**Kick-off: pallet lift installation**

A packaging plant is moving part of its work to an upper floor. It needs a vertical pallet lift conveyor installation, complete with floor conveyors, upper floor, stair and fences. We expect to sell about 10 such installations a year.

**Loads.** Wooden pallets 1,100 x 1,100 mm, up to 1,300 mm high and 1,000 kg in all. The plant wants 60 an hour up and 60 an hour down at the same time, over two shifts.

**Site.**
- The upper floor lies at 4.8 m, level with an existing gallery.
- The ground-floor trucks set down and collect 8 to 10 m in front of the lift. At least five pallets must be able to wait on the way up.
- A pallet that has come down must be able to go back up without a truck.
- Upstairs, an electric stacker of 700 kg collects and delivers.
- The floor area is 11 x 18 m, with 12 m clear height, in a dry, heated hall.
- The way in is a door 3 m wide and 3 m high, then a corner that passes nothing longer than 7 m. The hired crane lifts 1.5 t.
- The supply is 400 V three-phase. Connected motor power may not exceed 30 kW.

**Safety.** Guarding to ISO 13857. No single failure may drop a load. Fitters must be able to enter the shaft with nothing free to move, even with the power off.

**Cost.** Works cost of the whole installation: no more than €130,000.

**Means.** We are a mid-sized conveyor builder with turning, painting, welding, milling, sawing, laser cutting and folding in house. Suppliers offer castings, forgings, mouldings, extrusions, springs, spinning, plate rolling, flame cutting, gear cutting, heat treatment and galvanising, and the usual drive and conveyor components.

# The design

## What sixty pallets an hour each way asks

Rollers at 43 rpm and 88.9 mm diameter convey at 0.2 m/s. A pallet needs 10.7 s from the floor line to the carriage (2,140 mm) and 7.5 s from the carriage to the upper landing (1,500 mm). At 0.5 m/s the 4.8 m travel takes 9.6 s; with ramps and creep I allow 12 s.

| Layout | Time per cycle | Result |
|---|---|---|
| One lift, loaded both ways | 2 x 12 + 2 x 18.2 + transfer lifts 6 = 66 s | 54 an hour: too slow |
| Two lifts, one up and one down | 2 x 12 + 18.2 + transfer lift 3 = 45 s | 80 an hour each |

So there are two towers, each 1,650 x 2,200 mm in plan. Side by side, the second would have to stand clear of the first one's floor line, and the installation would be about 11.8 m wide. I set it 1,750 mm to the left and 2,600 mm back instead. The two floor lines then run next to each other and the width is 10.0 m.

## A hoist that fits the supply

The carriage weighs about 560 kg, so 1,560 kg hangs when loaded.

| Hoist | Motor per tower | Connected in all |
|---|---|---|
| Chains, no counterweight: 15.3 kN x 0.5 m/s / 0.95 = 8.1 kW | 11 kW | 35.75 kW |
| Hydraulic, pump efficiency 0.7 | 11 kW | 35.75 kW |
| Chains with counterweight | 5.5 kW | 24.75 kW |

Only the counterweight fits. It weighs about 980 kg and balances the carriage and 42% of the payload. The worst imbalance is (1,560 - 980) x 9.81 = 5.7 kN; the chains' own weight adds up to 0.3 kN, and accelerating 2.5 t at 0.5 m/s² adds 1.3 kN. The motor gives 36.2 N m x 38 x 0.95 / 0.127 m = 10.3 kN at the chains. Its 60 N m brake holds 2,280 N m at the shaft, against 760 N m of imbalance.

Two 20B chains of 95 kN carry 7.7 kN each, a static factor of about 12. One alone would still have 6. Each crosshead, a 140 x 60 x 5 tube bolted at 1,540 mm centres, sees about 65 MPa at its M24 hole, and twice that on one chain.

The drive stands on the deck. The chains run over sprockets above the carriage and the counterweight, so nothing heavy occupies the pit.

## Guiding it, and catching it

Two T75 rails guide the carriage. Polyurethane wheels on eccentric pins let fitters set the play and change a worn wheel. The counterweight carries no pallet, so plain acetal shoes serve it.

An overspeed governor trips at 0.7 m/s. Its rope turns a shaft that rolls wedge cams against both rails. Each chain anchor on the carriage is sprung, and a sensor sees it drop if its chain goes slack.

An empty lift tends to run upward, so a prop under the carriage wouldn't hold it. Two 40 mm pins go through eyes, one on the counterweight and one on the carriage, and hold both ways. Both fit only with the carriage at the upper landing, and are worked from outside the mesh. The door's magnetic lock lets go only with both right in, with the power off, or by its escape release.

## Openings without powered doors

A powered door at each opening needs a drive and its own safety circuit. At the upper landing the arriving carriage lifts a mesh gate by 1,407 mm instead, which leaves 1,432 mm over the rollers. Light curtains lock the hoist while anything reaches across an opening. Weighted blades stop pallets at the bed ends; a tab on the bed opposite tips each blade away when the beds come level.

## Crossing the chain lines

Two-strand chain lines cover the distance to the trucks. Each line motor pulls 600 N m / 0.061 m = 9.8 kN; five waiting pallets at a friction of 0.12 need 5.9 kN.

To turn a pallet sideways, a roller bed rises between the strands. Four eccentrics of 25 mm throw lift it by 50 mm, from 25 mm under the chain tops to 25 mm over them. With about 1,200 kg on them they ask at most 1,200 x 9.81 x 0.025 = 294 N m; the gear motor gives 480 N m. At the truck end, a short roller bed joins the two lines, so a pallet can go straight back up.

## Towers that pass the corner

A 7.5 m post won't pass a 7 m corner. Each tower is three welded sections of 2,400, 2,400 and 2,700 mm, joined by bolted fishplates. The posts have 22 mm holes for M16 bolts, which take up welding error. The upper joint lies 20 mm over the upper floor, so each opening sits within one section.

## The upper floor

Where the stacker runs, joists stand 600 mm apart at most under 5 mm S355 plate. The walkway to the stair has none, so posts must be added that keep the stacker off it. Girders of 300 x 150 x 4 tube rest on 150 mm columns.

## Materials and processes at ten a year

No mould or die pays at this volume, so most pieces are stock sections and flat plate.

| Pieces | Material | Process | What it asks |
|---|---|---|---|
| Posts, ties, girders, legs | S235 tube | sawn, drilled, welded | square or mitred ends |
| Plates, lugs, brackets | S235 | laser cut, some tapped | flat outlines |
| Carriage uprights, bed frames, hoods | S235 sheet | laser cut, folded | one thickness, open folds |
| Pallet stops, lift pads | wear steel 450 HB | laser cut, preheated, welded | simple outlines |
| Shafts, eccentrics, hubs | C45 | turned, keyseats milled, eccentrics' keyways broached | round stock |
| Chain anchors, wheel pins | 42CrMo4 | turned, anchors also milled | threads in solid stock |
| Counterweight shoes | acetal | milled | one straight slot |
| Governor guard | DC01 | rolled and spun | round form, simple formers |

Rollers, motors, bearings, chains, rails, safety gear, mesh and sensors are bought.

## Cables

The cabinet stands apart and isn't in the model yet. Each tower has one terminal box in the pit. Leads from the deck come down a corner post in trunking, and a cable chain serves the carriage from mid-height. Conveyor sensors plug into the nearest motor or bus box.

## Erection and service

1. Anchor the lowest section, stack the others and tighten the splices.
2. Clip the rails on shims, plumb and to gauge.
3. Lower the counterweight and the carriage in from above.
4. Shim and bolt on the deck, then fit shafts, chains and motor.
5. Hang mesh and door, then build the upper floor and stair.
6. Level and anchor the conveyors, wire, fence and load-test.

Wheels come out sideways after one bolt. Threaded rods at the counterweight take up chain wear.

## Check against the brief

The model that follows still lacks the cabinet, the walkway's posts and the changes named below; all but the gap to the gallery must be drawn before release.

| Target | Verdict |
|---|---|
| 60 an hour each way | 80 by calculation, without the stops at the truck end; to be tested with them |
| 1,000 kg | hoist pull met, 7.3 of 10.3 kN; whole load path to be tested |
| Load 1,100 x 1,100 x 1,300 mm | met; in height the gate is tightest, with 132 mm spare |
| Upper floor at 4.8 m | met in height; the guard rails also close the side to the gallery, so one length must be left out there |
| Trucks 8 to 10 m in front | met: they collect 8.3 m and set down about 9 m in front of the first tower |
| Five pallets waiting | met; they take 5 x 1.1 = 5.5 m, of 9.5 m between transfers |
| Return without a truck | met, by the link bed |
| 700 kg stacker with load | to be tested: the plate between joists is the doubt; first its stress must be worked out from the stacker's wheel loads, which the buyer must give, and thicker plate laid if it is too high |
| 11 x 18 m, 12 m high | met: 10.0 x 16.2 m, 8.53 m, or 8.82 m with the deck railing raised; the fence and curtains at the truck end must keep within the 1.0 m of width and 1.8 m of length left; about 10 m plus the crane's hook while the carriage is lowered in |
| Door, corner, crane | met: sections 2.7 m high, longest piece 6.0 m, heaviest lift about 1 t |
| 30 kW at 400 V | met, 24.75 kW |
| Two shifts in a dry hall | paint suffices; wear to be tested, and fatigue of the hoist's shafts and welds to be worked out |
| ISO 13857 | tower mesh met: 10 mm slots, 80 mm from the ties' inner edges; left fence missed: its 30 x 100 mm openings and the 120 mm gap under it need 850 mm, and a chain runs about 500 mm behind them, so this fence must take the tower mesh, down to the floor; the truck end and the gap between the towers have no fence, so the chains can be reached there: both must be fenced too, with both operator posts outside and a door for fitters to reach the counterweights' pins; opening it, or reaching through a light curtain with a truck or a hand, must stop the conveyors until they are restarted from outside, and these stops must be timed against the 60 an hour; curtain distances to be tested against stopping time |
| No dropped load | to be tested with the safety gear, which acts only downward: a broken drive can let a light load run up into the buffers, so gear and governor must be of a kind that works both ways, and the lever between them free to swing down as well as up |
| Safe entry | missed with the power off: the pins still hold, but fit only with the carriage up, and the magnetic lock no longer keeps the door shut; the door needs a bolt that opens from outside only with a key trapped until both pins are in, and the hoist motor a hand wheel to wind the carriage up to them, with the brake's hand release brought out of the cowl |
| €130,000 | not costed, nor are these changes: both must be before release; served by stock sections, no moulds or dies, the smaller hoist motors and the unpowered gate |

Weak spots, of which I accept only the last:
- The deck railing is only 690 mm high and leaves the middle of front and rear open, and one side of the second tower has none. Work up there needs a harness. The railing must be 1,100 mm high, have a knee rail and toe boards of 100 mm instead of 50, and close every side, with a self-closing gate at the ladder.
- The upper floor's guard rails have no toe boards; boards 100 mm high must be added.
- A rated pallet may lower the carriage by an estimated 7 mm at the bottom landing, mostly through chain stretch. With the encoder's 3 mm that uses up the 10 mm that the level sensors allow, so they must be set closer together.
- The curtains must be ordered with one slotted lug.

design.py (build123d, millimetres) builds the pieces and their assembly, and ends with product, the parts list, where each made piece names the folder of its shop programs. Part 1 of 6:

FILE: design.py
"""Twin four-post pallet lift with its landing conveyors, mezzanine, stair and fences."""

import math
from collections import defaultdict
from contextlib import contextmanager

from build123d import *


O, X, Y, Z = Vector(0, 0, 0), Vector(1, 0, 0), Vector(0, 1, 0), Vector(0, 0, 1)
SIDES = (-1, 1)
STANDING = (Align.CENTER, Align.CENTER, Align.MIN)
HANGING = (Align.CENTER, Align.CENTER, Align.MAX)

# Standard parts, by thread
CLEAR = {6: 6.6, 8: 9, 10: 11, 12: 13.5, 16: 17.5, 18: 18.5, 20: 22, 24: 25}
PITCH = {6: 1, 8: 1.25, 10: 1.5, 12: 1.75, 16: 2, 20: 2.5, 24: 3}
FLATS = {8: 13, 10: 16, 12: 18, 16: 24, 18: 24, 20: 30, 24: 36}
HEAD_H = {8: 5.3, 10: 6.4, 12: 7.5, 16: 10}
NUT_H = {10: 8.4, 12: 10.8, 16: 14.8, 18: 4, 20: 18, 24: 21.5}
FLANGE_HEAD = {10: (15, 9.2, 22.3, 2), 12: (16, 11.5, 26.6, 2.5)}  # DIN 6921: flats, height, flange, its mean thickness
SUNK_HEAD, SUNK_BY = 17.92, 1  # M8 to ISO 10642, and how far its head lies under the face
CAPTIVE_WASHER = (11, 1.6)  # M6 to ISO 10673, small series: outside, thickness
EDGE = 0.5  # chamfer of turned pieces
RIVET_D, RIVET_L, RIVET_THREAD = 11, 16, 10  # M8 rivet nut, in every wall that is too thin to tap

# Tower frame. A section is (width, depth, wall), a plate (length, width, thickness).
TOWER_W, TOWER_D = 1650, 2200
TOWER_B_AT = (-1750, 2600, 0)
TRAVEL = 4800
PAYLOAD = 1000  # kg
OVERRUN = 40  # from a landing to its buffers
BASE_PLATE, ANCHOR_SQUARE = (300, 300, 20), 220
ANCHOR_STUB = 3  # the anchors go eight diameters into the slab; only this much is drawn
POST, TIE, MID_TIE, MAST, BRACE = (160, 160, 4), (60, 60, 4), (80, 60, 3), (120, 50, 4), (50, 30, 2)
SHORT_H, TALL_H = 2400, 2700
SECTIONS = [(BASE_PLATE[2] + k * SHORT_H, h) for k, h in enumerate((SHORT_H, SHORT_H, TALL_H))]
FRAME_TOP = sum(SECTIONS[-1])
POST_X, POST_Y = (TOWER_W - POST[0]) / 2, (TOWER_D - POST[0]) / 2
FRONT_SPAN, SIDE_SPAN = TOWER_W - 2 * POST[0], TOWER_D - 2 * POST[0]
BRACE_FOOT, BRACE_HEAD = 45, 100  # from the post, and from the middle of the face
FISHPLATE, BACKING, BACKING_L = (130, 240, 10), (16, 110), 250
SPLICE_GAUGE, SPLICE_ROWS, SPLICE_HOLE = 70, (30, 90), 22  # the posts' wide holes take up the error of the weldments
DECK_LUG, HEAD_BOLT_DROP, HEAD_BOLT_X = (130, 140, 10), 45, (-42, 0, 42)
CAP_T, HEAD_BACKING, LUG_PLAY = 15, (120, 50, 15), 5  # the deck goes on with this play all round, and is shimmed

# Mesh panels
PANEL_TUBE, PANEL_STRIP = (20, 20, 1.5), (60, 1.5)
PANEL_GAP, PANEL_INSET, PANEL_BOLT_IN = 10, 40, 160
PANEL_MESH = (1.5, 11.5, 41.5)  # wire, pitch across, pitch up: slots of 10, for the 80 to the ties' inner edges (ISO 13857)
SIGN = (900, 440, 1.5)
DOOR_TUBE, HINGE_OFF, DOOR_SWING, DOOR_BRACE = (20, 50, 2), 15, 90, (1700, SHORT_H / 2 - PANEL_TUBE[0])  # service door

# Guide rails to ISO 7465: (base, height, blade, base thickness). Clips hold them on shims, and the carriage's stand on the floor
CAR_RAIL, WEIGHT_RAIL = (75, 62, 10, 7), (50, 50, 5, 5)
RAIL_L, RAIL_ENDS = 5000, {CAR_RAIL: (10, 7400), WEIGHT_RAIL: (100, 7000)}
RAIL_JOINTS = {CAR_RAIL: (12, 43, (30, 90), 15), WEIGHT_RAIL: (8, 30, (25, 75), 12)}  # bolt, gauge, rows, thickness of the fishplate
RAIL_LEVELS = [z + h * k / 4 for z, h in SECTIONS for k in (1, 3)]
RAIL_CLIP, CLIP_NOSE, CLIP_BOLT, CLIP_SLIDE = (42, 30, 11), 10, 15.5, 10  # nose and bolt from the rail's edge
CAR_PAD, WEIGHT_PAD, WEIGHT_PAD_OFF, SHIM_T = (140, 70, 15), (150, 70, 15), 15, 5
CAR_Y, WEIGHT_Y = 130, -940
MAST_OUT = TOWER_D / 2 - CAR_Y  # from the carriage's middle
RAIL_BASE, WEIGHT_RAIL_BASE = MAST_OUT - MAST[1] - CAR_PAD[2] - SHIM_T, FRONT_SPAN / 2 - WEIGHT_PAD[2] - SHIM_T

# Top deck
DECK_CHANNEL = (200, 75, 6)
DECK_TOP = FRAME_TOP + DECK_CHANNEL[0]
TREAD_T, TREAD_SEAM = 4, 400
DECK_FLOOR = DECK_TOP + TREAD_T
MACHINE_BEAM, BEARING_PAD, RIB_T = (100, 100, 6), (290, 76, 20), 8
SHORT_RIB_Y, HATCH, HATCH_X, HATCH_BOLTS = (-560, -178, 178), (240, 440, 5), 640, (160, 400)
BEAM_TOP = FRAME_TOP + DECK_CHANNEL[2] + MACHINE_BEAM[0]
RAILING, BALUSTER, TOE_PLATE = (30, 30, 2), (20, 20, 1.5), (50, 3)
RAILING_H, LOW_RAIL_Z = 690, 120
SIDE_RAIL_L, LONG_RETURN_L, SHORT_RETURN_L = TOWER_D - 2 * RAILING[0], 560, 290
LADDER_BAR, LADDER_W, LADDER_X, LADDER_OFF, RUNG_PITCH = (50, 25, 2), 450, 130, 170, 290

# Hoist; a sprocket to ISO 606 is (chain pitch, roller, teeth, tip diameter, tooth width, hub, length)
LIFT_SPROCKET = (31.75, 19.05, 25, 268, 18.5, 110, 60)
LIFT_CHAIN = (26.4, 19.56, 29, 10.2, 3.5)  # 20B-1: plate height, inner width, over an inner link, pin, outer plate
END_LINKS = 7
LIFT_R = LIFT_SPROCKET[0] / 2 / math.sin(math.pi / LIFT_SPROCKET[2])
CHAIN_X, BLOCK_X, GEARBOX_X = 115, 195, 380
BLOCK_L, BLOCK_H, BLOCK_BOLTS, BLOCK_FOOT, BLOCK_RING = 241, 69.8, 184, 25, (25.4, 39.7)  # UCP212
SHAFT_Z = BEAM_TOP + BEARING_PAD[2] + BLOCK_H
DRIVE_Y, IDLER_Y = CAR_Y - LIFT_R, WEIGHT_Y + LIFT_R
SHAFT_D, SHAFT_BODY, SHAFT_END, SHAFT_PLAY = 60, 70, 221, 0.04
SHOULDER_X = CHAIN_X + LIFT_SPROCKET[4] / 2 - LIFT_SPROCKET[6]
BIG_KEY, MID_KEY, SMALL_KEY = (18, 11, 7), (10, 8, 5), (8, 7, 4)  # DIN 6885: width, height, depth in the shaft
SPROCKET_KEY_X, SPROCKET_KEY_L, GEARBOX_KEY_L, MID_KEY_L = 96, 50, 100, 32
GEARBOX_W, SLEEVE_L, GEARBOX_H, GEAR_RATIO = 220, 240, 290, 38
DRIVE_END = GEARBOX_X + SLEEVE_L / 2 + 6
BIG_CLIP, SMALL_CLIP = (57, 2, 2.15, 69), (23.9, 1.2, 1.3, 31)  # DIN 471: groove, thickness, groove width, outside
MOTOR_FLANGE, MOTOR_BOLTS, MOTOR_SPIGOT, MOTOR_SHAFT, MOTOR_FLANGE_T = 300, 265, 230, 38, 14  # IEC 132 B5
MOTOR_L, MOTOR_BODY_L, COWL_D, MOTOR_GLAND_Z = 490, 330, 290, 90
CANOPY, CANOPY_UP = (320, 45, 1.5), 30  # drip cover over the cowl: diameter, depth, wall
ARM_T, ARM_EYE, ARM_BOLTS = 12, (TREAD_SEAM - DRIVE_Y, 75), [(20, 120), (20, 170), (120, 60), (120, 170)]
BUSH, BUSH_X = (40, 16, 30), GEARBOX_X + (GEARBOX_W + ARM_T) / 2
ARM_LUG_T, BUSH_SEAT = 10, BUSH[0] - 0.05
WELL_W, HOOD_H, HOOD_T, HOOD_CORNER, HOOD_LIP = 470, 260, 1.5, 100, 40  # the hood covers the well that the shafts are lowered into
HOOD_X, HOOD_Y = (-238, 224), (-1010, -230, 200)  # a low tunnel over the chains, then the high drive hood beside the motor
RIDGE_X, RIDGE_H, SHOULDER_H = 70, 680, 400
HOOD_FOLD = [(HOOD_X[0] - HOOD_LIP, HOOD_T / 2), (HOOD_X[0], HOOD_T / 2), (HOOD_X[0], HOOD_H - HOOD_CORNER), (HOOD_X[0] + HOOD_CORNER, HOOD_H),
             (HOOD_X[1] - HOOD_CORNER, HOOD_H), (HOOD_X[1], HOOD_H - HOOD_CORNER), (HOOD_X[1], HOOD_T / 2), (HOOD_X[1] + HOOD_LIP, HOOD_T / 2)]
DRIVE_HOOD_FOLD = [*HOOD_FOLD[:2], (HOOD_X[0], SHOULDER_H), (RIDGE_X, RIDGE_H), (HOOD_X[1] - HOOD_T / 2, RIDGE_H)]
HOOD_BOLTS = [(x + s * 24, y) for s, x, end in zip(SIDES, HOOD_X, HOOD_Y[:0:-1]) for y in (HOOD_Y[0] + 50, end - 60)]
JUMP_GUARD, JUMP_GAP, STOP_BLOCK = (50, 6), 4, (50, 20, 15)
TRAY_T, TRAY_DOWN = 2, 85
TRAY_FOLD = [(WEIGHT_Y + 40, 25), (WEIGHT_Y + 40, 0), (CAR_Y - 40, 0), (CAR_Y - 40, 25)]

# Overspeed governor under its round guard
GOVERNOR_AT, GOVERNOR_R, GOVERNOR_H, TENSIONER_H, GOVERNOR_BOLTS = (490, -645), 100, 260, 170, 130
GUARD_D, GUARD_T, GUARD_NECK, GUARD_BOWL_H, GUARD_CAP_H, GUARD_CAP_R = 380, 1.5, (250, 130), 220, 150, 135
GUARD_RING, GUARD_BOLTS, GUARD_EAR = (280, 230, 4), 420, 40

# Carriage, at the lower landing
CONVEY_Z = 635
BASE_BEAM, CROSS_BEAM, BASE_Z, BASE_Y, CROSS_X = (100, 60, 4), (100, 60, 6), 400, 740, (105, 450)
UPRIGHT_W, UPRIGHT_D, UPRIGHT_T, UPRIGHT_TOP = 300, 70, 5, 2420
WEB_Y = BASE_Y + UPRIGHT_D
UPRIGHT_FOLD = [(s * (UPRIGHT_W - UPRIGHT_T) / 2, y) for s in SIDES for y in (-UPRIGHT_D, -UPRIGHT_T / 2)[::-s]]
CROSSHEAD, CROSSHEAD_L, CROSSHEAD_BOLT_Y, CROSSHEAD_BOLTS = (140, 60, 5), 1590, 770, 70
CROSSHEAD_Z, CROSSHEAD_SPACER = UPRIGHT_TOP - CROSSHEAD[0] / 2, (28, 5)
GUSSET_T, GUSSET_Z = 3, (420, 760, 1400)
CENTRING = 525
PHOTOCELL_X, PHOTOCELL_Z = (CENTRING, 640), 700
GUIDE_Z, GUIDE_PLATE, GUIDE_PLATE_UP = (780, 1900), (280, 220, 15), 25
GUIDE_BOLTS = [(s * 117, GUIDE_PLATE_UP + t * 80) for s in SIDES for t in SIDES]
WHEEL_D, HUB_D, HUB_BORE, WHEEL_W, WHEEL_PRESS, SIDE_WHEEL_UP = 125, 100, 46, 34, 0.2, 90
BEARING = (25, 52, 15, 33.6)  # 6205: bore, outside, width, inner ring
TYRE_BOND, HUB_SEAT = 0.1, BEARING[1] - 0.02  # N7
PIN_COLLAR, PIN_THREAD, PIN_HOLE, PIN_THROW = (32, 15), 23, 12.2, 1.5
SIDE_WHEEL_X = (CAR_RAIL[2] + WHEEL_D) / 2 - WHEEL_PRESS
FACE_WHEEL_IN = WEB_Y - (RAIL_BASE - CAR_RAIL[1] + WHEEL_PRESS - WHEEL_D / 2)
CATCH_Z, CAM_R, CAM_THROW, CAM_GAP, CATCH_BAR, CATCH_BOLTS = 2130, 35, 12, 3, 16, (56, 90)
CATCH_X, CATCH_TURN = -(CAR_RAIL[2] / 2 + CAM_GAP + CAM_R), math.degrees(math.asin(CAM_GAP / CAM_THROW))
LEVER, LEVER_Y = (GOVERNOR_AT[0] - GOVERNOR_R - CATCH_X, 36, 8), GOVERNOR_AT[1] - CAR_Y
LEVER_RISE = 140  # in its slot; the cams meet the rails at CATCH_TURN, and are wedged at 30 degrees
CATCH_SPRING, CATCH_SPRING_X, HOOK_TAB, HOOK_IN = (3, 30, 50, 210, 385), 180, (50, 36, 8), 10  # wire, outside, coils, free, fitted
ANCHOR_D, ANCHOR_H, ANCHOR_EYE, ANCHOR_TONGUE, ANCHOR_FLATS, ANCHOR_THREAD = 45, 88, 73, 57, LIFT_CHAIN[2] - 0.4, 36
ROD_UP = NUT_H[24] + ANCHOR_THREAD - 5
SEAT_D, SEAT_T, SLEEVE = 70, 8, (33, 4)
SPRING_D, SPRING_WIRE, SPRING_L, SPRING_FREE, SLACK = 50, 6, 70, 100, 20
FLAG, FLAG_Y, FLAG_Z = (200, 120, 4), 830, {-1: 1200, 1: 1550}  # the left one works the level sensors, the right one the final limits

# Maintenance pins. With the carriage up, one is pushed from the floor through an eye on the counterweight,
# and one from the mezzanine through an eye on the carriage; both hold up and down
PARK_PIN, PARK_STROKE, PARK_X, PARK_PLAY, CHAIN_WEAR = (40, 270), 110, 240, 4, 30
PARK_DROP, PARK_LUG_T, PARK_EYE, PARK_BASE_T, PARK_OUTSIDE = 103, 20, 45, 12, 85
PARK_HANDLE = PARK_OUTSIDE + PARK_LUG_T + PARK_STROKE + 6  # from the tip
PARK_LUGS, PARK_SENSORS = (0, PARK_OUTSIDE, PARK_HANDLE + 6), (PARK_PIN[1] - PARK_STROKE + 10, PARK_PIN[1] - 6)  # right in, right out
PARK_UP = MID_TIE[0] / 2 + PARK_BASE_T + PARK_DROP  # over the middle of a section

# Pallet stops at both ends of the carriage and at both landings: weighted blades, which
# a tab on the bed opposite tips under the rollers as the carriage comes level. They swing on
# freely through the overrun and the whole stroke of the buffers
BLADE_PIVOT, BLADE_Z, BLADE_T, BLADE_SWING, BLADE_SLOT = -190, 90, 10, 42, 40
BLADE_BUSH, BLADE_PLAY, REST_BAR, REST_BAR_OUT = (20, 12.5, 11), 0.6, (60, 25), 2
TRIP_PIN, TRIP_TAB_T, TRIP_TOE = (25, 60), 25, 155
TRIP_PINS, TRIP_FACES = {-1: (-265, -250), 1: (350, -85)}, {-1: -160, 1: -180}  # a left blade is lifted by its tail, a right one pressed down by its head
STOP_BAR, END_BAR_Z = (85, 25), 100  # across the far end of a landing

# Openings. They lie flush in the tower's faces. An apron closes each under its conveyor, and a light curtain
# between its jambs keeps the hoist locked while anything reaches over the shaft's edge
JAMB, SHEET_T = (60, 30, 2), 1.5
JAMB_X, PORTAL_Y, CURTAIN_UP = (TOWER_W - JAMB[0]) / 2, SIDE_SPAN / 2 - CAR_Y, 1505
INFILL_X, INFILL_W = TOWER_W / 2 - TIE[1] + 10, SIDE_SPAN - 2 * PORTAL_Y
APRON_Z, APRON_BOLT_Z, APRON_NOTCH = (115, 495), (160, 450), ((175, 695), (275, 495))  # the upper one is notched for the landing's motor
APRON_BOLTS = [(s * (PORTAL_Y - JAMB[1] / 2), z) for s in SIDES for z in APRON_BOLT_Z]

# Gate of the upper landing. It stands 1100 over the rollers, and the arriving carriage lifts it.
# Four plastic shoes run in two plain steel channels, whose posts are screwed to the jambs
GATE_TUBE, GATE_W, GATE_H, GATE_X, GATE_Z = (50, 30, 2), 1490, 1080, 847, 660
GATE_LUG_L, GATE_LUG_AT, GATE_PUSH_X = 182, (-100, 460), 690
GATE_ARM = (120, 60, 3)  # as high as the flat of the crosshead's side
GATE_POST, GATE_POST_Z, GATE_BOLT_Z, GATE_SENSOR_ARM_L = (30, 30, 2), (620, 2700), (800, 1650, 2500), 50
GATE_GUIDE, GATE_REST_T, GATE_SHOE, GATE_SHOE_L, GATE_SHOE_Z = (40, 30, 3), 8, (30, 32), 80, (40, 520)

# Counterweight
WEIGHT_W, WEIGHT_T, WEIGHT_H, WEIGHT_Z = 1160, 150, 880, 5250
WEIGHT_COVER, COVER_BOLTS = (WEIGHT_W, 720, 2), 560
CHEEK_T, SILL_T, YOKE_T, FILLER_T, FILLERS, TIE_ROD_X = 30, 80, 40, 50, 12, 400
WEIGHT_ROD_L, WEIGHT_TAKE_UP = 210, 44  # the anchor rods can be drawn in this far, and are set over more than two pitches in all
SHOE, SHOE_BOLTS, SHOE_Z, SHOE_PLAY, GAUGE_PLAY = (90, 100, 35), 56, (140, 740), 0.5, 1.5
SHOE_SLOT = (WEIGHT_RAIL[2] + 2 * SHOE_PLAY, WEIGHT_W / 2 + SHOE[2] + GAUGE_PLAY - (WEIGHT_RAIL_BASE - WEIGHT_RAIL[1]))

# Buffers
BUFFER, PEDESTAL, PEDESTAL_CAP_T = (80, 80), (80, 80, 4), 12
FOOT_PLATE, FOOT_BOLTS = (200, 120, 10), 150
PEDESTAL_L = BASE_Z - OVERRUN - BUFFER[1] - PEDESTAL_CAP_T - FOOT_PLATE[2]

# The governor rope's tensioner in the pit: a spring lifts the tail of an arm, and so presses the sheave down
ROCKER_PIVOT, ROCKER_SPRING_X, ROCKER_STOP_X = -180, -280, -130  # from the sheave
ROCKER_BAR, ROCKER_STOP = (50, 6), (12, 30)  # the stop is a pin in a wide hole
ROCKER_SWING = 2 * math.degrees(math.asin((ROCKER_STOP[1] - ROCKER_STOP[0]) / 4 / (ROCKER_STOP_X - ROCKER_PIVOT)))
ROCKER_SPRING = (6, 56, TENSIONER_H - ROCKER_BAR[0] / 2 - FOOT_PLATE[2])  # wire, outside, fitted; its ten coils are 195 long when free

# Electrics; a housing is (length between its lugs, width, height)
TERMINAL_BOX, JUNCTION_BOX, SWITCH_BOX, STOP_BOX, CURTAIN = (250, 300, 100), (120, 120, 100), (68, 40, 40), (68, 68, 53), (1650, 36, 35)
LUG_OUT, LUG_T, MOUNT_T = 12, 4, 8
CURTAIN_SLOT = 12  # in a curtain's upper lug; the round hole in its lower lug sets the height of the beams
TRUNK, TRUNK_L, TRUNK_UP, TRUNK_Y = (60, 80, 1.5), 1800, 480, 990
TRUNK_X = (FRONT_SPAN - TRUNK[0]) / 2
CABLE_WAY, CABLE_WAY_AT = (60, 60, 6), (TRUNK_X, TRUNK_Y - 10)
CAR_BOX_AT, MID_BOX_X, TERMINAL_AT = (330, 960), 530, (350, 250)
SENSOR_D, SENSOR_NOSE, SENSOR_TAIL, SENSOR_Y, SLOW_DOWN = 18, 24, 20, 1000, 350
LEVEL_ZONE = 10  # the flag covers both level sensors this far from a landing: the encoder stops the carriage within 3, and the chains give under a pallet
LEVEL_SPAN = FLAG[0] / 2 - LEVEL_ZONE
SENSOR_Z = [FLAG_Z[-1] + lift + s * z for lift, s in ((0, 1), (TRAVEL, -1)) for z in (-LEVEL_SPAN, LEVEL_SPAN, LEVEL_SPAN + SLOW_DOWN)]
LIMIT_X, LIMIT_PIVOT, LIMIT_ROD, LIMIT_GAP = 210, 20, (6, 55), 10
LIMIT_Z = [FLAG_Z[1] + lift + s * (FLAG[0] / 2 + LIMIT_GAP + LIMIT_ROD[0] / 2) for lift, s in ((0, -1), (TRAVEL, 1))]
MID_Z = [z + h / 2 for z, h in SECTIONS]
LOCK_Y, LOCK_Z, STOP_Z, PIT_STOP_AT, DECK_STOP_Z, ISOLATOR_Z = -995, 1100, 1450, (725, 900), 560, 370
DECK_STOP_X = 2 * RAILING[0] + LONG_RETURN_L - TOWER_W / 2  # on the left railing's end post
ISOLATOR_X = RAILING[0] + LONG_RETURN_L / 3 - TOWER_W / 2  # on its first baluster
ISOLATOR_SIDE = {"A": -1, "B": 1}  # A has it in front, and B behind
LAMP_AT, LAMP_DOME = (-890, 2165), (60, 70)
BRACKET_T, BRACKET_W, TAB_REACH, STRIKER_T, STRIKER_W = 4, 40, 1.5 * SEAT_T + SPRING_L, 5, 70
GATE_EYE = (GATE_X + GATE_TUBE[1] / 2 + SENSOR_NOSE, GATE_POST[1] + TAB_REACH - PORTAL_Y, GATE_Z + BRACKET_W / 2)
EARTH_X, EARTH_H, GUARD_LEAD = -560, 12, (12, 60)
BRACKET_FOLD = [(30, -BRACKET_T / 2), (180, -BRACKET_T / 2), (180, -75)]
STRIKER_FOLD = [(-STRIKER_T / 2, 2), (-STRIKER_T / 2, MOUNT_T + SWITCH_BOX[2] + STRIKER_T / 2), (-85, MOUNT_T + SWITCH_BOX[2] + STRIKER_T / 2)]

# Roller beds. A chain is (plate height, inner width, width over the plates).
ROLLER_SPROCKET, ROLLER_CHAIN = (15.875, 10.16, 15, 83.2, 9.1, 57, 30), (14.7, 9.65, 17)  # 10B-1
ROLLER_D, ROLLER_WALL, AXLE_D = 88.9, 2.9, 20
ROLLER_PITCH, CLOSE_PITCH = 11.5 * ROLLER_SPROCKET[0], 8.5 * ROLLER_SPROCKET[0]
BED_W, BED_H, BED_T, BED_LIP = 1380, 140, 4, 45
BED_Z = BASE_Z + BASE_BEAM[0]
ROLLER_Z = CONVEY_Z - BED_Z - ROLLER_D / 2
BED_FOLD = [(BED_LIP, BED_T / 2), (BED_T / 2, BED_T / 2), (BED_T / 2, BED_H - BED_T / 2), (BED_LIP, BED_H - BED_T / 2)]
# A bed is (rollers, length, feet from the middle, roller pitch, the rollers that have flanges).
LONG_BED, SHORT_BED, LINK_BED = (8, 1460, CROSS_X[1], ROLLER_PITCH, ()), (6, 830, 190, CLOSE_PITCH, (2, 4)), (3, 460, 100, CLOSE_PITCH, ())
BRIDGE_BED, OUTFEED_BED = (5, 730, LINK_BED[2], CLOSE_PITCH, (1, 3)), (8, 1060, 320, CLOSE_PITCH, (2, 4, 6))
BED_NAMES = {LONG_BED: "Long", SHORT_BED: "Short", LINK_BED: "Link", BRIDGE_BED: "Bridge", OUTFEED_BED: "Outfeed"}
BED_GAP, LANE = 40, 640  # a fixed bed stands higher than the chains, so it ends this far from a line's middle: 90 clear of a centred pallet
ROLLER_FLANGE = (125, 605, 620)
END_FRAME, END_FRAME_Z, END_FRAME_W, END_ARM_L, END_POST_X = (50, 50, 2), 675, 600, 455, 345  # it backs the outfeed's end bar
SKIRT, SKIRT_PLAY = (1300, 470, SHEET_T), 1  # under a landing bed, behind its front legs
BED_BOLT_OUT, ROLLER_END, CHAIN_ROWS = 27, 620, (645, 672)
BED_TIE, BED_TIE_X, BED_TIE_Z = (30, 40, 3), 75, 24  # x from the end roller
CHAIN_COVER = (110, 3)
MOTOR_PLATE_T, MOTOR_PLATE_W, BED_MOTOR_BOLTS, BED_MOTOR_SPIGOT, SMALL_SHAFT = 8, 140, 92, 80, 25
DRIVE_GUARD_T, DRIVE_GUARD_Z, DRIVE_GUARD_SCREWS = 2, (-60, 95), [(-80, -30), (-80, 40)]
DRIVE_GUARD_FOLD = [(-94, DRIVE_GUARD_T / 2), (-59, DRIVE_GUARD_T / 2), (-59, 56), (59, 56), (59, DRIVE_GUARD_T)]
CELL_ARM, CELL_Z, CELL_TAB, CELL_TAB_UP = (185, 40, 6), 30, (40, 40, 6), 40
STAND_L, LEG, LEG_Y, PLUG_T, FOOT_H = 1500, (60, 60, 3), 640, 20, 60
FOOT_BASE, FOOT_ANCHOR = (80, 5), 60

# Floor chain lines and their lifting roller transfers
LINE_SPROCKET, LINE_CHAIN, LINE_KEY_L = (25.4, 15.88, 15, 133, 16.2, 92, 60), (21, 17.02, 30), 56  # 16B-1
LINE_R = LINE_SPROCKET[0] / 2 / math.sin(math.pi / LINE_SPROCKET[2])
LINE_X, GAUGE, LINE_BEAM = -(LONG_BED[1] / 2 + BED_GAP + BRIDGE_BED[1] + LANE), 950, (120, 60, 3)
RUNNER = (12, 16)  # a bright flat on the beam: the chain's rollers roll on it, and its plates run clear
RETURN_STRIP, PLUG_WELD, PLUG_WELD_IN, PLUG_WELD_PITCH = (4, 30), 14, 50, 1200  # it is pushed into the beam, and plug-welded through holes in the beam's floor
LINE_BEAM_L, LINE_EXTENSION_L, LINE_HEAD_Y, SHAFT_OUT = 6000, TOWER_B_AT[1], 890, 80
LINE_BEAM_Z = BASE_Z + LEG[0] + LINE_BEAM[0] / 2
LINE_Z = LINE_BEAM_Z + LINE_BEAM[0] / 2 + RUNNER[0] + (LINE_SPROCKET[1] + LINE_CHAIN[0]) / 2
LINE_SHAFT_Z = LINE_Z - LINE_CHAIN[0] / 2 - LINE_R
LINE_LENGTHS = {"A": [LINE_BEAM_L] * 2, "B": [LINE_EXTENSION_L] + [LINE_BEAM_L] * 2}
LINE_FLOW = {"A": 1, "B": -1}  # along y; each line is driven at the end that its pallets run to
CROSSING_Y, LANDING_X = -9400, LONG_BED[1] + BED_GAP
STAND_PITCH, LINE_TIE, LEG_TIE_Z = 1440, (50, 30, 2), 180  # one tie joins the legs of each stand, and one the beams between two stands
STAND_Y = [-10890] + [-8450 + STAND_PITCH * k for k in range(8)]
END_PLATE_T, MID_SHAFT, BEVEL_BOLTS, TAKE_UP = 12, 35, 140, 110
END_PLATE_H, END_PLATE_IN, END_PLATE_OUT, HORN = 180, 230, {"Head": 90, "Tail": TAKE_UP + 75}, (60, 40)  # the horns stop a pallet short of the hood
LINE_STOP, LINE_STOP_L, LINE_STOP_Z, SIDE_STOP_SPREAD = 600, 1040, 665, 400  # a pallet at a bar is 50 off centre: on both chains, and between the flanges
STOP_POST_Y, STOP_POST_Z = 490, 700  # beyond crossing A, two posts meet the pallet's outer blocks
FIELD_BOX, FIELD_BOX_Z, FIELD_BOX_Y = (400, 140, 80), 595, [-9390 + 480 * k for k in range(4)] + [-5840, -5200]
UPSTAND, UPSTAND_OUT, ZONE_CELL_Z = (40, 5), 665, 740  # bent flats beside the beams carry the boxes
ZONE_CELLS = {"A": [(-1, -10260), (-1, -8540), (-1, -6260), (1, -5520)], "B": [(-1, -10750), (1, -2300)]}  # side and y
DUCT, DUCT_OUT, DUCT_Y, DUCT_Z, DUCT_ARM_Y = (80, 100, 1.5), 790, (-8500, -5100), 535, (-8200, -6700, -5400)
FLANGE_BOLTS, FLANGE_L, FLANGE_W, FLANGE_T, FLANGE_H, FLANGE_GRUB = 130, 161, 90, 15, 44.4, 38.4  # UCFL207
STROKE, CAM_PAD, CAM_SPAN = 50, (100, 35, 20), 18.5 * LINE_SPROCKET[0]
CAM_BORE, CAM_D, CAM_T, CAM_RING, CAM_CLIP = 100, 150, 24, 116, (98, 1.2, 1.3, 108)  # a bearing 6020 on each eccentric rolls under its pad
CAM_SEAT, CAM_COLLAR, CAM_SHOULDER_Y = (CAM_BORE + 0.02, 32), (112, 14), 710  # k6
CAM_Y, CHEEK_Y = BED_W / 2 + BED_BOLT_OUT, 750
CAM_Z = BED_Z - STROKE - CAM_PAD[2] - CAM_D / 2 + STROKE / 2
LIFT_GUIDE, LIFT_GUIDE_Z, LIFT_PLAY = (30, 12), (15, 60), 1
LIFT_SENSOR_Z = (CAM_Z - (CAM_D + STROKE) / 2 + 3, BED_Z + 2)  # one sees the eccentric down, one the bed up
PALLET, CARTON_W, CARTON_H, PALLET_Y = (1100, 1100, 140), 1060, {"Tall": 700, "Low": 500}, -7350

# Mezzanine and stair
FLOOR_Z, FLOOR_T = TRAVEL, 5
COLUMN, GIRDER, JOIST = (150, 150, 3), (300, 150, 4), (160, 80, 3)
MEZZ_X, MEZZ_Y = (-2750, -860, 900, 3900), (-1180, 1150, 3750, 4900)
COLUMN_X, GIRDER_Y, WALK_GIRDER_Y = (TOWER_B_AT[0], 1150, 3500), (-1100, 1860, 4820), 3880
BAY = GIRDER_Y[1] - GIRDER_Y[0]
JOIST_X = ([k * LANDING_X + s * LONG_BED[2] for k in (1, 2) for s in (-1, 0, 1)],
           [COLUMN_X[1] + k * (COLUMN_X[2] - COLUMN_X[1]) / 4 for k in range(5)])  # under the beds' feet, and 600 apart at most for a stacker's wheels
SHORT_JOIST_X = [TOWER_B_AT[0] + LANDING_X + k * LONG_BED[2] for k in (-1, 0, 1, 2)] + [MEZZ_X[2]]
CROSS_BRACE, CROSS_BRACE_Z, STRUT_Z = (40, 6), (300, 3250), 3450
GUARD_POST, GUARD_POST_H, GUARD_RAIL_Z = (40, 40, 2), 1200, (400, 800, 1185)
GUARD_RUN, STAIR_RAIL_L, POST_FOOT = 2900, 760, (100, 40, 6)
TOWER_TIE_T = 5
TOWER_TIE_FOLD = [(TOWER_TIE_T / 2, 80), (TOWER_TIE_T / 2, TOWER_TIE_T / 2), (160, TOWER_TIE_T / 2)]
STRINGER, STEP, NOSING, STAIR_W, STAIR_ANGLE = (180, 50, 3), (220, 40, 3), (12, 40), 920, 45
LANDING_AT, LANDING_Z, LOWER_RUN = (-5030, 3900), 2500, 2400
UPPER_RUN = MEZZ_X[0] - LANDING_AT[0]

# Fences
FENCE_POST, FENCE_TUBE, FENCE_H, FENCE_GAP, FENCE_BOLT_Z = (50, 50, 2), (30, 30, 1.5), 2100, 120, (400, 1800)
FENCE_MESH, CLOSE_MESH = (2, 50, 50), (3, 33, 103)
FENCES = {"Wide": (1400, FENCE_H, FENCE_MESH), "Narrow": (1200, FENCE_H, CLOSE_MESH), "Return": (220, 1950, FENCE_MESH)}  # bay, height, mesh
RIGHT_FENCE_AT, LEFT_FENCE_AT, LEFT_BAYS = (500, -1260, 0), (-4900, 3940, 0), 7
STATION_AT, STATION_H, STATION_SLOPE, CONSOLE, STATION_BOX_Z = (-100, -9770, 0), 1360, 40, (170, 120, 50), 1060  # the operator stands between it and the fence
LEFT_STATION_AT = (-4580, -6950, 0)
PANEL_BOX, PANEL_BOX_Z, FENCE_BOX_AT = (300, 150, 70), 1130, (150, 520)  # one on the left post, and one on the fence's return


# Sketches and features that many pieces share

def grid(w, h):
    """The corners of a w x h pattern, or the ends of a line if one is 0."""
    return sorted({(s * w / 2, t * h / 2) for s in SIDES for t in SIDES})


def ring_of(d, count, first=0):
    return [(d / 2 * math.cos(a), d / 2 * math.sin(a)) for a in (math.radians(first + 360 * k / count) for k in range(count))]


def bar(w, h, wall=0):
    """A flat bar, or a hollow section to EN 10219."""
    with BuildSketch() as section:
        if wall:
            RectangleRounded(w, h, 2 * wall)
            RectangleRounded(w - 2 * wall, h - 2 * wall, wall, mode=Mode.SUBTRACT)
        else:
            Rectangle(w, h)
    return section.sketch


def channel(back, leg, wall):
    with BuildSketch() as section:
        Rectangle(back, leg, align=(Align.CENTER, Align.MIN))
        with Locations((0, wall)):
            Rectangle(back - 2 * wall, leg, align=(Align.CENTER, Align.MIN), mode=Mode.SUBTRACT)
    return section.sketch


def outline(*corners):
    """A polygon that faces up, whichever way round its corners are listed."""
    area = sum(a[0] * b[1] - a[1] * b[0] for a, b in zip(corners, corners[1:] + corners[:1]))
    with BuildSketch() as shape:
        Polygon(*(corners if area > 0 else corners[::-1]), align=None)
    return shape.sketch


def fold(line, t):
    """The section of a sheet folded along this middle line, with an inside radius of one thickness."""
    points = [Vector(p) for p in line]
    normals = [Z.cross(b - a).normalized() for a, b in zip(points, points[1:])]
    shifts = [(a + b) * (t / 2 / (1 + a.dot(b))) for a, b in zip(normals[:1] + normals, normals + normals[-1:])]
    faces = {s: [p + d * s for p, d in zip(points, shifts)] for s in SIDES}
    with BuildSketch() as section:
        add(outline(*[(p.X, p.Y) for p in faces[-1] + faces[1][::-1]]))
        for k in range(1, len(points) - 1):
            for s in SIDES:
                inside = normals[k - 1].cross(normals[k]).Z * s > 0
                fillet(section.vertices().sort_by_distance(faces[s][k])[0], t if inside else 2 * t)
    return section.sketch


def drill(d, depth, way, spots):
    """Holes in the piece being built, from each spot along way."""
    with Locations(*[Plane(spot, z_dir=way).location for spot in spots]):
        Cylinder(d / 2, depth, align=STANDING, mode=Mode.SUBTRACT)


def block(x, y, z, mode=Mode.ADD):
    """A box on the piece being built, between the two values of x, y and z."""
    with Locations((sum(x) / 2, sum(y) / 2, sum(z) / 2)):
        Box(abs(x[1] - x[0]), abs(y[1] - y[0]), abs(z[1] - z[0]), mode=mode)


def barrel(d, z0, z1, at=(0, 0), mode=Mode.ADD):
    """A cylinder along z on the piece being built."""
    with Locations((*at, (z0 + z1) / 2)):
        Cylinder(d / 2, abs(z1 - z0), mode=mode)


def hexagon(flats, z0, z1, mode=Mode.ADD):
    with BuildSketch(Plane.XY.offset(z0)) as section:
        RegularPolygon(flats / 2, 6, major_radius=False)
    extrude(section.sketch, z1 - z0, mode=mode)


def sawn(section, length, *holes, mitres=(0, 0)):
    """A length of stock along z. Each of holes is (diameter, depth, way, spots)."""
    over = section.bounding_box().size.X if any(mitres) else 0
    with BuildPart() as piece:
        extrude(Pos(0, 0, -over) * section, length + 2 * over)
        if over:
            for z, mitre, keep in zip((0, length), mitres, (Keep.TOP, Keep.BOTTOM)):
                split(bisect_by=Plane((0, 0, z), z_dir=(-math.tan(math.radians(mitre)), 0, 1)), keep=keep)
        for hole in holes:
            drill(*hole)
    return piece.part


def sunk(wall, across, way, spots):
    """Holes for M8 cap screws that pass through the near wall of a tube and bear on its far wall."""
    return (14, 2 * wall, way, spots), (CLEAR[8], across, way, spots)


def plate(size, *holes, middle=(0, 0)):
    """A rectangular plate on z = 0. Each of holes is (diameter, spots)."""
    with BuildPart() as piece:
        with BuildSketch():
            with Locations(middle):
                Rectangle(*size[:2])
            for d, spots in holes:
                with Locations(*spots):
                    Circle(d / 2, mode=Mode.SUBTRACT)
        extrude(amount=size[2])
    return piece.part


def shim(size, d, spots):
    """A pack of shims that drops over its bolts; it is as thick as the gap found, and is drawn as one"""
    with BuildPart() as piece:
        with BuildSketch():
            Rectangle(*size[:2])
            with Locations(*[(x, y - size[1] / 2) for x, y in spots]):
                SlotCenterToCenter(size[1], d, rotation=90, mode=Mode.SUBTRACT)
        extrude(amount=size[2])
    return piece.part


def ring(outside, bore, length, edge=0):
    with BuildPart() as piece:
        barrel(outside, 0, length)
        barrel(bore, 0, length, mode=Mode.SUBTRACT)
        if edge:
            chamfer(piece.edges().filter_by(GeomType.CIRCLE), edge)
    return piece.part


def keyseat(d, key, length, z):
    """A keyseat on the +x side of the shaft being built."""
    with BuildSketch(Plane((d / 2 - key[2], 0, z), x_dir=Z, z_dir=X)) as seat:
        SlotOverall(length, key[0])
    extrude(seat.sketch, key[2], mode=Mode.SUBTRACT)


# Standard parts

def make_bolt(d, length):
    with BuildPart() as bolt:
        hexagon(FLATS[d], 0, HEAD_H[d])
        barrel(d, -length, 0)
    return bolt.part


def make_flange_bolt(d, length):
    flats, height, flange, t = FLANGE_HEAD[d]
    with BuildPart() as bolt:
        barrel(flange, 0, t)
        hexagon(flats, t, height)
        barrel(d, -length, 0)
    return bolt.part


def make_cap_screw(d, length):
    with BuildPart() as screw:
        barrel(1.5 * d + 1, 0, d)
        barrel(d, -length, 0)
        hexagon(d / 2 + 2, 0.45 * d, d, Mode.SUBTRACT)
    return screw.part


def make_washer_screw(d, length):
    """A cap screw with a captive washer, to ISO 10644; the washer stands on z = 0."""
    outside, t = CAPTIVE_WASHER
    with BuildPart() as screw:
        add(Pos(0, 0, t) * make_cap_screw(d, length))
        barrel(outside, 0, t)
    return screw.part


def make_countersunk_screw(d, length):
    with BuildPart() as screw:
        Cone(d / 2, SUNK_HEAD / 2, (SUNK_HEAD - d) / 2, align=HANGING)
        barrel(d, -length, 0)
        hexagon(5, -3, 0, Mode.SUBTRACT)
    return screw.part


def make_rivet_nut():
    """A plain sleeve, without its small flush head and the bulge behind the wall"""
    with BuildPart() as nut:
        barrel(RIVET_D, -RIVET_L, 0)
        barrel(8, -RIVET_L, 0, mode=Mode.SUBTRACT)
    return nut.part


def make_rod(d, length):
    with BuildPart() as rod:
        barrel(d, -length, 0)
    return rod.part


def make_set_screw(d, length):
    with BuildPart() as screw:
        barrel(d, -length, 0)
        hexagon(d / 2, -d / 2, 0, Mode.SUBTRACT)
    return screw.part


def make_nut(d):
    with BuildPart() as nut:
        hexagon(FLATS[d], 0, NUT_H[d])
        barrel(d, 0, NUT_H[d], mode=Mode.SUBTRACT)
    return nut.part


def make_washer_m16():
    return ring(30, 17, 3)


def make_anchor(d, grip):
    """Stud, washer and nut of a floor anchor."""
    with BuildPart() as anchor:
        barrel(d, -grip - ANCHOR_STUB, NUT_H[d] + 7)
        barrel(2 * d - 2, 0, 3)
        hexagon(FLATS[d], 3, 3 + NUT_H[d])
    return anchor.part


def make_key(key, length):
    with BuildPart() as piece:
        with BuildSketch():
            SlotOverall(length, key[0])
        extrude(amount=key[1])
    return piece.part


def make_circlip(clip):
    groove, t, _, outside = clip
    with BuildPart() as piece:
        barrel(outside, 0, t)
        barrel(groove, 0, t, mode=Mode.SUBTRACT)
        block((0, outside), (-groove / 12, groove / 12), (0, t), Mode.SUBTRACT)
    return piece.part


def teeth(sprocket):
    """A sprocket's outline, with round roller seats; its flanks are straight"""
    pitch, roller, count, tip = sprocket[:4]
    r, seat, lean = pitch / 2 / math.sin(math.pi / count), 0.505 * roller, math.radians(25)
    x, y = r - seat * math.sin(lean), seat * math.cos(lean)
    mouth = y + (tip / 2 - x) * math.tan(lean)
    with BuildSketch() as wheel:
        Circle(tip / 2)
        with PolarLocations(r, count):
            Circle(seat, mode=Mode.SUBTRACT)
        with PolarLocations(0, count):
            Polygon((x, -y), (tip / 2, -mouth), (tip / 2, mouth), (x, y), align=None, mode=Mode.SUBTRACT)
    return wheel.sketch


def key_top(bore, key):
    return bore / 2 - key[2] + key[1]


def make_sprocket(sprocket, bore, key, screw, under_tooth=False):
    """Its keyway lies under the middle of a gap, or of a tooth."""
    width, hub, length = sprocket[4:]
    with BuildPart() as piece:
        extrude(Rot(0, 0, 180 / sprocket[2] * under_tooth) * teeth(sprocket), width / 2, both=True)
        barrel(hub, 0, length - width / 2)
        barrel(bore, -width, length, mode=Mode.SUBTRACT)
        chamfer(piece.edges().filter_by(GeomType.CIRCLE).filter_by(lambda e: abs(e.radius - bore / 2) < 0.01), 1)
        block((0, key_top(bore, key) + 0.3), (-key[0] / 2, key[0] / 2), (-width, length), Mode.SUBTRACT)
        drill(screw, hub, X, [(0, 0, length / 2)])
    return piece.part


def make_chain_loop(sprocket, chain, centres):
    """An endless roller chain as a band of its side plates and rollers round two sprockets; links left out"""
    d = sprocket[0] / math.sin(math.pi / sprocket[2])
    with BuildPart() as loop:
        with BuildSketch():
            SlotCenterToCenter(centres, d + chain[0])
            SlotCenterToCenter(centres, d - chain[0], mode=Mode.SUBTRACT)
        extrude(amount=chain[2] / 2, both=True)
        with BuildSketch():
            SlotCenterToCenter(centres, d - sprocket[1])
            with Locations(*grid(centres, 0)):
                Circle(sprocket[3] / 2 + 0.1)
        extrude(amount=chain[1] / 2, both=True, mode=Mode.SUBTRACT)
    return loop.part


def make_mesh(w, h, mesh, strip=0, windows=()):
    """Welded wire mesh, without the upright wires behind a cover strip; the wires are square"""
    wire, across, up = mesh
    with BuildPart() as warp:
        with Locations(*[p for p in GridLocations(across, 0, int(w / across) + 1, 1) if abs(p.position.X) >= strip * 0.6]):
            Box(wire, h, wire, align=STANDING)
        for window in windows:
            block(*window, (0, wire), Mode.SUBTRACT)
    with BuildPart(Plane.XY.offset(wire)) as weft:
        with GridLocations(0, up, 1, int(h / up)):
            Box(w, wire, wire, align=STANDING)
        for window in windows:
            block(*window, (-2 * wire, 2 * wire), Mode.SUBTRACT)
    return Part(Compound([*warp.solids(), *weft.solids()]).wrapped)


# Tower frame

SPLICE_HOLES = [spot for row in SPLICE_ROWS for spot in grid(SPLICE_GAUGE, 2 * row)]
HEAD_HOLES = [(x, -HEAD_BOLT_DROP) for x in HEAD_BOLT_X]


def make_base_plate():
    return plate(BASE_PLATE, (CLEAR[20], grid(ANCHOR_SQUARE, ANCHOR_SQUARE)))


def post_holes(d, spots):
    """Holes in the two outer faces of a corner post."""
    return [(d, POST[2], -n, [n * POST[0] / 2 + along * u + Z * z for u, z in spots]) for n, along in ((X, Y), (Y, X))]


def post(length, rows, *holes):
    return sawn(bar(*POST), length, *post_holes(SPLICE_HOLE, [(s * SPLICE_GAUGE / 2, z) for s in SIDES for z in rows]), *holes)


def make_lower_post():
    return post(SHORT_H, [SHORT_H - z for z in SPLICE_ROWS])


def make_middle_post():
    return post(SHORT_H, [*SPLICE_ROWS, *(SHORT_H - z for z in SPLICE_ROWS)])


def make_upper_post():
    return post(TALL_H - CAP_T, SPLICE_ROWS, *post_holes(CLEAR[12], [(x, TALL_H + y) for x, y in HEAD_HOLES]))


def make_post_cap():
    return plate((*POST[:2], CAP_T))


def make_head_backing():
    return plate(HEAD_BACKING, (12, HEAD_HOLES), middle=(0, -HEAD_BOLT_DROP))


def make_fishplate():
    return plate(FISHPLATE, (CLEAR[16], SPLICE_HOLES))


def make_splice_backing():
    """A loose nut plate inside the post; its bevel leads the next post on."""
    t = BACKING[0]
    return sawn(bar(*BACKING), BACKING_L, (16, t, -X, [(t / 2, y, FISHPLATE[1] / 2 + z) for y, z in SPLICE_HOLES]), mitres=(0, -45))


def tie(span):
    """The tie at either end of a section, with rivet nuts for the mesh panel."""
    return sawn(bar(*TIE), span, (RIVET_D, TIE[2], -Y, [(PANEL_INSET - TIE[0] / 2, TIE[1] / 2, z) for z in (PANEL_BOLT_IN, span - PANEL_BOLT_IN)]))


def make_front_tie():
    return tie(FRONT_SPAN)


def make_side_tie():
    return tie(SIDE_SPAN)


def make_inner_tie():
    return sawn(bar(*TIE), TOWER_W - 2 * TIE[1])


def make_front_mid_tie():
    return sawn(bar(*MID_TIE), FRONT_SPAN)


def make_side_mid_tie():
    return sawn(bar(*MID_TIE), SIDE_SPAN)


def make_half_tie():
    return sawn(bar(*MID_TIE), (FRONT_SPAN - MAST[0]) / 2)


def make_short_mast():
    return sawn(bar(*MAST), SHORT_H - 2 * TIE[0])


def make_tall_mast():
    return sawn(bar(*MAST), TALL_H - 2 * TIE[0])


def brace_slope(span, height):
    """Run and rise of a diagonal between two ties."""
    return span / 2 - BRACE_FOOT - BRACE_HEAD, (height - MID_TIE[0]) / 2 - TIE[0]


def diagonal(section, run, rise):
    lean = math.degrees(math.atan2(run, rise))
    return sawn(bar(*section), math.hypot(run, rise), mitres=(-lean, -lean))


def brace(span, height):
    return diagonal(BRACE, *brace_slope(span, height))


def make_front_short_brace():
    return brace(FRONT_SPAN, SHORT_H)


def make_front_tall_brace():
    return brace(FRONT_SPAN, TALL_H)


def make_side_short_brace():
    return brace(SIDE_SPAN, SHORT_H)


def make_side_tall_brace():
    return brace(SIDE_SPAN, TALL_H)


def clip_bolts(rail):
    return grid(rail[0] + 2 * CLIP_BOLT, 0)


def joint_bolts(rail):
    _, gauge, rows, _ = RAIL_JOINTS[rail]
    return [spot for row in rows for spot in grid(gauge, 2 * row)]


def make_carriage_rail_pad():
    return plate(CAR_PAD, (10, clip_bolts(CAR_RAIL)))


def make_weight_rail_pad():
    return plate(WEIGHT_PAD, (10, clip_bolts(WEIGHT_RAIL)), middle=(-WEIGHT_PAD_OFF, 0))


def make_carriage_rail_shim():
    return shim((CAR_PAD[0], 50, SHIM_T), CLEAR[10], clip_bolts(CAR_RAIL))


def make_weight_rail_shim():
    return shim((WEIGHT_PAD[0] - 2 * WEIGHT_PAD_OFF, 50, SHIM_T), CLEAR[10], clip_bolts(WEIGHT_RAIL))


def rail_fishplate(rail):
    bolt, _, rows, t = RAIL_JOINTS[rail]
    return plate((rail[0], 2 * sum(rows), t), (bolt, joint_bolts(rail)))


def make_carriage_rail_fishplate():
    return rail_fishplate(CAR_RAIL)


def make_weight_rail_fishplate():
    return rail_fishplate(WEIGHT_RAIL)


def make_rail(rail, upper=False):
    """The length under or over the joint at z = 0; its tongue and groove are left out"""
    (base, height, blade, base_t), (foot, top) = rail, RAIL_ENDS[rail]
    with BuildPart() as piece:
        with BuildSketch():
            Rectangle(base_t, base, align=(Align.MIN, Align.CENTER))
            Rectangle(height, blade, align=(Align.MIN, Align.CENTER))
        extrude(amount=top - foot - RAIL_L if upper else -RAIL_L)
        drill(CLEAR[RAIL_JOINTS[rail][0]], base_t, X, [(0, y, z) for y, z in joint_bolts(rail)])
    return piece.part

def make_rail_clip(rail):
    """Its bolt stands at the origin, and its nose lies on the rail's base."""
    (length, width, height), tip = RAIL_CLIP, -CLIP_BOLT - CLIP_NOSE
    with BuildPart() as clip:
        with BuildSketch():
            with Locations((tip + length / 2, 0)):
                Rectangle(length, width)
            SlotCenterToCenter(CLIP_SLIDE, CLEAR[10], mode=Mode.SUBTRACT)
        extrude(amount=height)
        block((tip, -CLIP_BOLT), (-width, width), (0, rail[3]), Mode.SUBTRACT)
    return clip.part


def make_trunking():
    return sawn(bar(*TRUNK), TRUNK_L)


def make_foot_plate():
    return plate(FOOT_PLATE, (CLEAR[12], grid(FOOT_BOLTS, 0)))


def make_pedestal():
    return sawn(bar(*PEDESTAL), PEDESTAL_L)


def make_pedestal_cap():
    return plate((*PEDESTAL[:2], PEDESTAL_CAP_T), (12, [(0, 0)]))


def make_buffer():
    with BuildPart() as buffer:
        barrel(BUFFER[0], 0, BUFFER[1])
        chamfer(buffer.edges().sort_by(Axis.Z)[-1], 8)
        barrel(12, -25, 0)
    return buffer.part


# Mesh panels and service door

def panel_size(span, height):
    return span - 2 * PANEL_GAP, height - 2 * PANEL_INSET + PANEL_TUBE[0]


def panel_rail(span):
    end = PANEL_GAP + PANEL_TUBE[0]
    spots = [(0, PANEL_TUBE[1] / 2, z - end) for z in (PANEL_BOLT_IN, span - PANEL_BOLT_IN)]
    return sawn(bar(*PANEL_TUBE), span - 2 * end, *sunk(PANEL_TUBE[2], PANEL_TUBE[1], -Y, spots))


def make_front_panel_rail():
    return panel_rail(FRONT_SPAN)


def make_side_panel_rail():
    return panel_rail(SIDE_SPAN)


def make_short_panel_stile():
    return sawn(bar(*PANEL_TUBE), panel_size(FRONT_SPAN, SHORT_H)[1])


def make_tall_panel_stile():
    return sawn(bar(*PANEL_TUBE), panel_size(FRONT_SPAN, TALL_H)[1])


def make_short_panel_strip():
    return sawn(bar(*PANEL_STRIP), panel_size(FRONT_SPAN, SHORT_H)[1])


def make_tall_panel_strip():
    return sawn(bar(*PANEL_STRIP), panel_size(FRONT_SPAN, TALL_H)[1])


def make_panel_mesh(span, height, *windows):
    """It is snipped open over the panel's four screws."""
    w, h = panel_size(span, height)
    notches = [((x - 12, x + 12), (y - 8, y + 8)) for x, y in grid(span - 2 * PANEL_BOLT_IN, height - 2 * PANEL_INSET)]
    return make_mesh(w - 4, h - 4, PANEL_MESH, PANEL_STRIP[0], [*notches, *windows])


def make_pin_mesh(height):
    """With a window round the lugs of a maintenance pin."""
    half = PARK_EYE + 10
    return make_panel_mesh(FRONT_SPAN, height, ((PARK_X - half, PARK_X + half), (MID_TIE[0] / 2 - 10, PARK_UP + half)))


def make_sign_plate():
    return plate(SIGN)


def make_door_stile():
    return sawn(bar(*DOOR_TUBE), panel_size(SIDE_SPAN, SHORT_H)[1])


def make_door_rail():
    return sawn(bar(*DOOR_TUBE), panel_size(SIDE_SPAN, SHORT_H)[0] - 2 * DOOR_TUBE[0])


def make_door_hinge_pin_leaf():
    with BuildPart() as leaf:
        barrel(16, -50, 0)
        barrel(8, 0, 40)
        block((4, 45), (14, DOOR_TUBE[1]), (-50, 0))
        block((4, 12), (-14, DOOR_TUBE[1]), (-50, 0))
        block((4, 12), (-14, -9), (0, 40))  # the stop
    return leaf.part


def make_door_hinge_eye_leaf():
    with BuildPart() as leaf:
        barrel(16, 0, 50)
        block((-HINGE_OFF, 0), (-4, 4), (0, 50))
        block((-HINGE_OFF, -11), (-4, 12), (1, 50))
        barrel(8.2, 0, 42, mode=Mode.SUBTRACT)
    return leaf.part


def make_door_brace():
    return diagonal(DOOR_TUBE, *DOOR_BRACE)


def make_door_striker():
    """The lock's armature, and the door's pull."""
    with BuildPart() as striker:
        extrude(fold(STRIKER_FOLD, STRIKER_T), STRIKER_W / 2, both=True)
    return striker.part


# Top deck

def deck_channel(length):
    """Mitred at both ends, its back outward."""
    with BuildPart() as piece:
        extrude(channel(*DECK_CHANNEL), length)
        split(bisect_by=Plane(O, z_dir=Z - Y), keep=Keep.TOP)
        split(bisect_by=Plane(Z * length, z_dir=Z + Y), keep=Keep.BOTTOM)
    return piece.part


def make_front_deck_channel():
    return deck_channel(TOWER_W)


def make_side_deck_channel():
    return deck_channel(TOWER_D)


def make_machine_beam():
    return sawn(bar(*MACHINE_BEAM), TOWER_D - 2 * DECK_CHANNEL[2])


def make_bearing_pad():
    return plate(BEARING_PAD, (16, grid(BLOCK_BOLTS, 0)))


def make_deck_lug():
    with BuildPart() as lug:
        with BuildSketch():
            Rectangle(*DECK_LUG[:2])
            with Locations(*HEAD_HOLES):
                SlotCenterToCenter(2 * LUG_PLAY, CLEAR[12], mode=Mode.SUBTRACT)
        extrude(amount=DECK_LUG[2])
    return lug.part


def make_deck_lug_packer():
    return plate((DECK_LUG[0] - 20, DECK_LUG[1] / 2 - 20, LUG_PLAY))


def make_deck_lug_shim():
    return shim((DECK_LUG[0], DECK_LUG[1] - 2 * HEAD_BOLT_DROP, LUG_PLAY), CLEAR[12], [(x, 0) for x in HEAD_BOLT_X])


def deck_rib(length):
    """Stands on a machine beam, and ends in the right-hand channel."""
    height = DECK_TOP - BEAM_TOP
    with BuildPart() as rib:
        with BuildSketch():
            with Locations((TOWER_W / 2 - DECK_CHANNEL[2], 0)):
                Rectangle(length, height, align=(Align.MAX, Align.MIN))
            with Locations(*[(s * TOWER_W / 2, height) for s in SIDES]):
                Rectangle(2 * DECK_CHANNEL[1] + 2, 2 * DECK_CHANNEL[2] + 1, mode=Mode.SUBTRACT)
        extrude(amount=RIB_T)
    return rib.part


def make_long_deck_rib():
    return deck_rib(TOWER_W - 2 * DECK_CHANNEL[2])


def make_short_deck_rib():
    return deck_rib(TOWER_W / 2 - DECK_CHANNEL[2] - BLOCK_X)


TREAD_NUTS = (HOOD_BOLTS + [(HATCH_X + x, y) for x, y in grid(*HATCH_BOLTS)]
              + [(GOVERNOR_AT[0] + x, GOVERNOR_AT[1] + y) for x, y in ring_of(GUARD_BOLTS, 3) + grid(0, GOVERNOR_BOLTS)])


def make_gearbox_hatch():
    """Covers the room that the gearbox needs to slide off its shaft."""
    return plate(HATCH, (CLEAR[8], grid(*HATCH_BOLTS)))


def make_front_tread():
    gx, gy = GOVERNOR_AT
    with BuildPart() as tread:
        block((-TOWER_W / 2, TOWER_W / 2), (-TOWER_D / 2, TREAD_SEAM), (0, TREAD_T))
        block((-WELL_W / 2, WELL_W / 2), (HOOD_Y[0] + 30, HOOD_Y[2] - 30), (0, TREAD_T), Mode.SUBTRACT)
        block((0, TOWER_W / 2 - DECK_CHANNEL[1] - 2), (30 - HOOD_Y[2], HOOD_Y[2] - 30), (0, TREAD_T), Mode.SUBTRACT)
        drill(30, TREAD_T, Z, [(gx + s * GOVERNOR_R, gy, 0) for s in SIDES])
        drill(RIVET_D, TREAD_T, Z, [(x, y, 0) for x, y in TREAD_NUTS])
    return tread.part


def make_rear_tread():
    with BuildPart() as tread:
        block((-TOWER_W / 2, TOWER_W / 2), (TREAD_SEAM, TOWER_D / 2), (0, TREAD_T))
        with BuildSketch():
            with Locations(CABLE_WAY_AT):
                RectangleRounded(*CABLE_WAY)
        extrude(amount=TREAD_T, mode=Mode.SUBTRACT)
    return tread.part


def make_railing_post():
    return sawn(bar(*RAILING), RAILING_H)


def make_side_rail():
    return sawn(bar(*RAILING), SIDE_RAIL_L)


def make_long_return_rail():
    return sawn(bar(*RAILING), LONG_RETURN_L)


def make_short_return_rail():
    return sawn(bar(*RAILING), SHORT_RETURN_L)


def make_side_toe_plate():
    return sawn(bar(*TOE_PLATE), SIDE_RAIL_L)


def make_long_return_toe_plate():
    return sawn(bar(*TOE_PLATE), LONG_RETURN_L)


def make_short_return_toe_plate():
    return sawn(bar(*TOE_PLATE), SHORT_RETURN_L)


def make_baluster():
    return sawn(bar(*BALUSTER), RAILING_H - LOW_RAIL_Z - 1.5 * RAILING[0])


def make_ladder_stile():
    return sawn(bar(*LADDER_BAR), DECK_FLOOR + RAILING_H - FLOOR_Z)


def make_ladder_rung():
    return sawn(bar(*RAILING), LADDER_W)


def make_ladder_stay():
    return sawn(bar(*LADDER_BAR), LADDER_OFF - LADDER_BAR[0] / 2)


# Hoist

def shaft_profile(end, groove=False):
    """Half the section of a sprocket shaft, as (radius, z)."""
    r, body, clip = (SHAFT_D - SHAFT_PLAY) / 2, SHAFT_BODY / 2, GEARBOX_X + SLEEVE_L / 2
    seat = [(r, clip), (BIG_CLIP[0] / 2, clip), (BIG_CLIP[0] / 2, clip + BIG_CLIP[2]), (r, clip + BIG_CLIP[2])] if groove else []
    return [(0, -SHAFT_END), (r - 1, -SHAFT_END), (r, 1 - SHAFT_END), (r, -SHOULDER_X), (body, -SHOULDER_X), (body, SHOULDER_X), (r, SHOULDER_X),
            *seat, (r, end - 1), (r - 1, end), (0, end)]
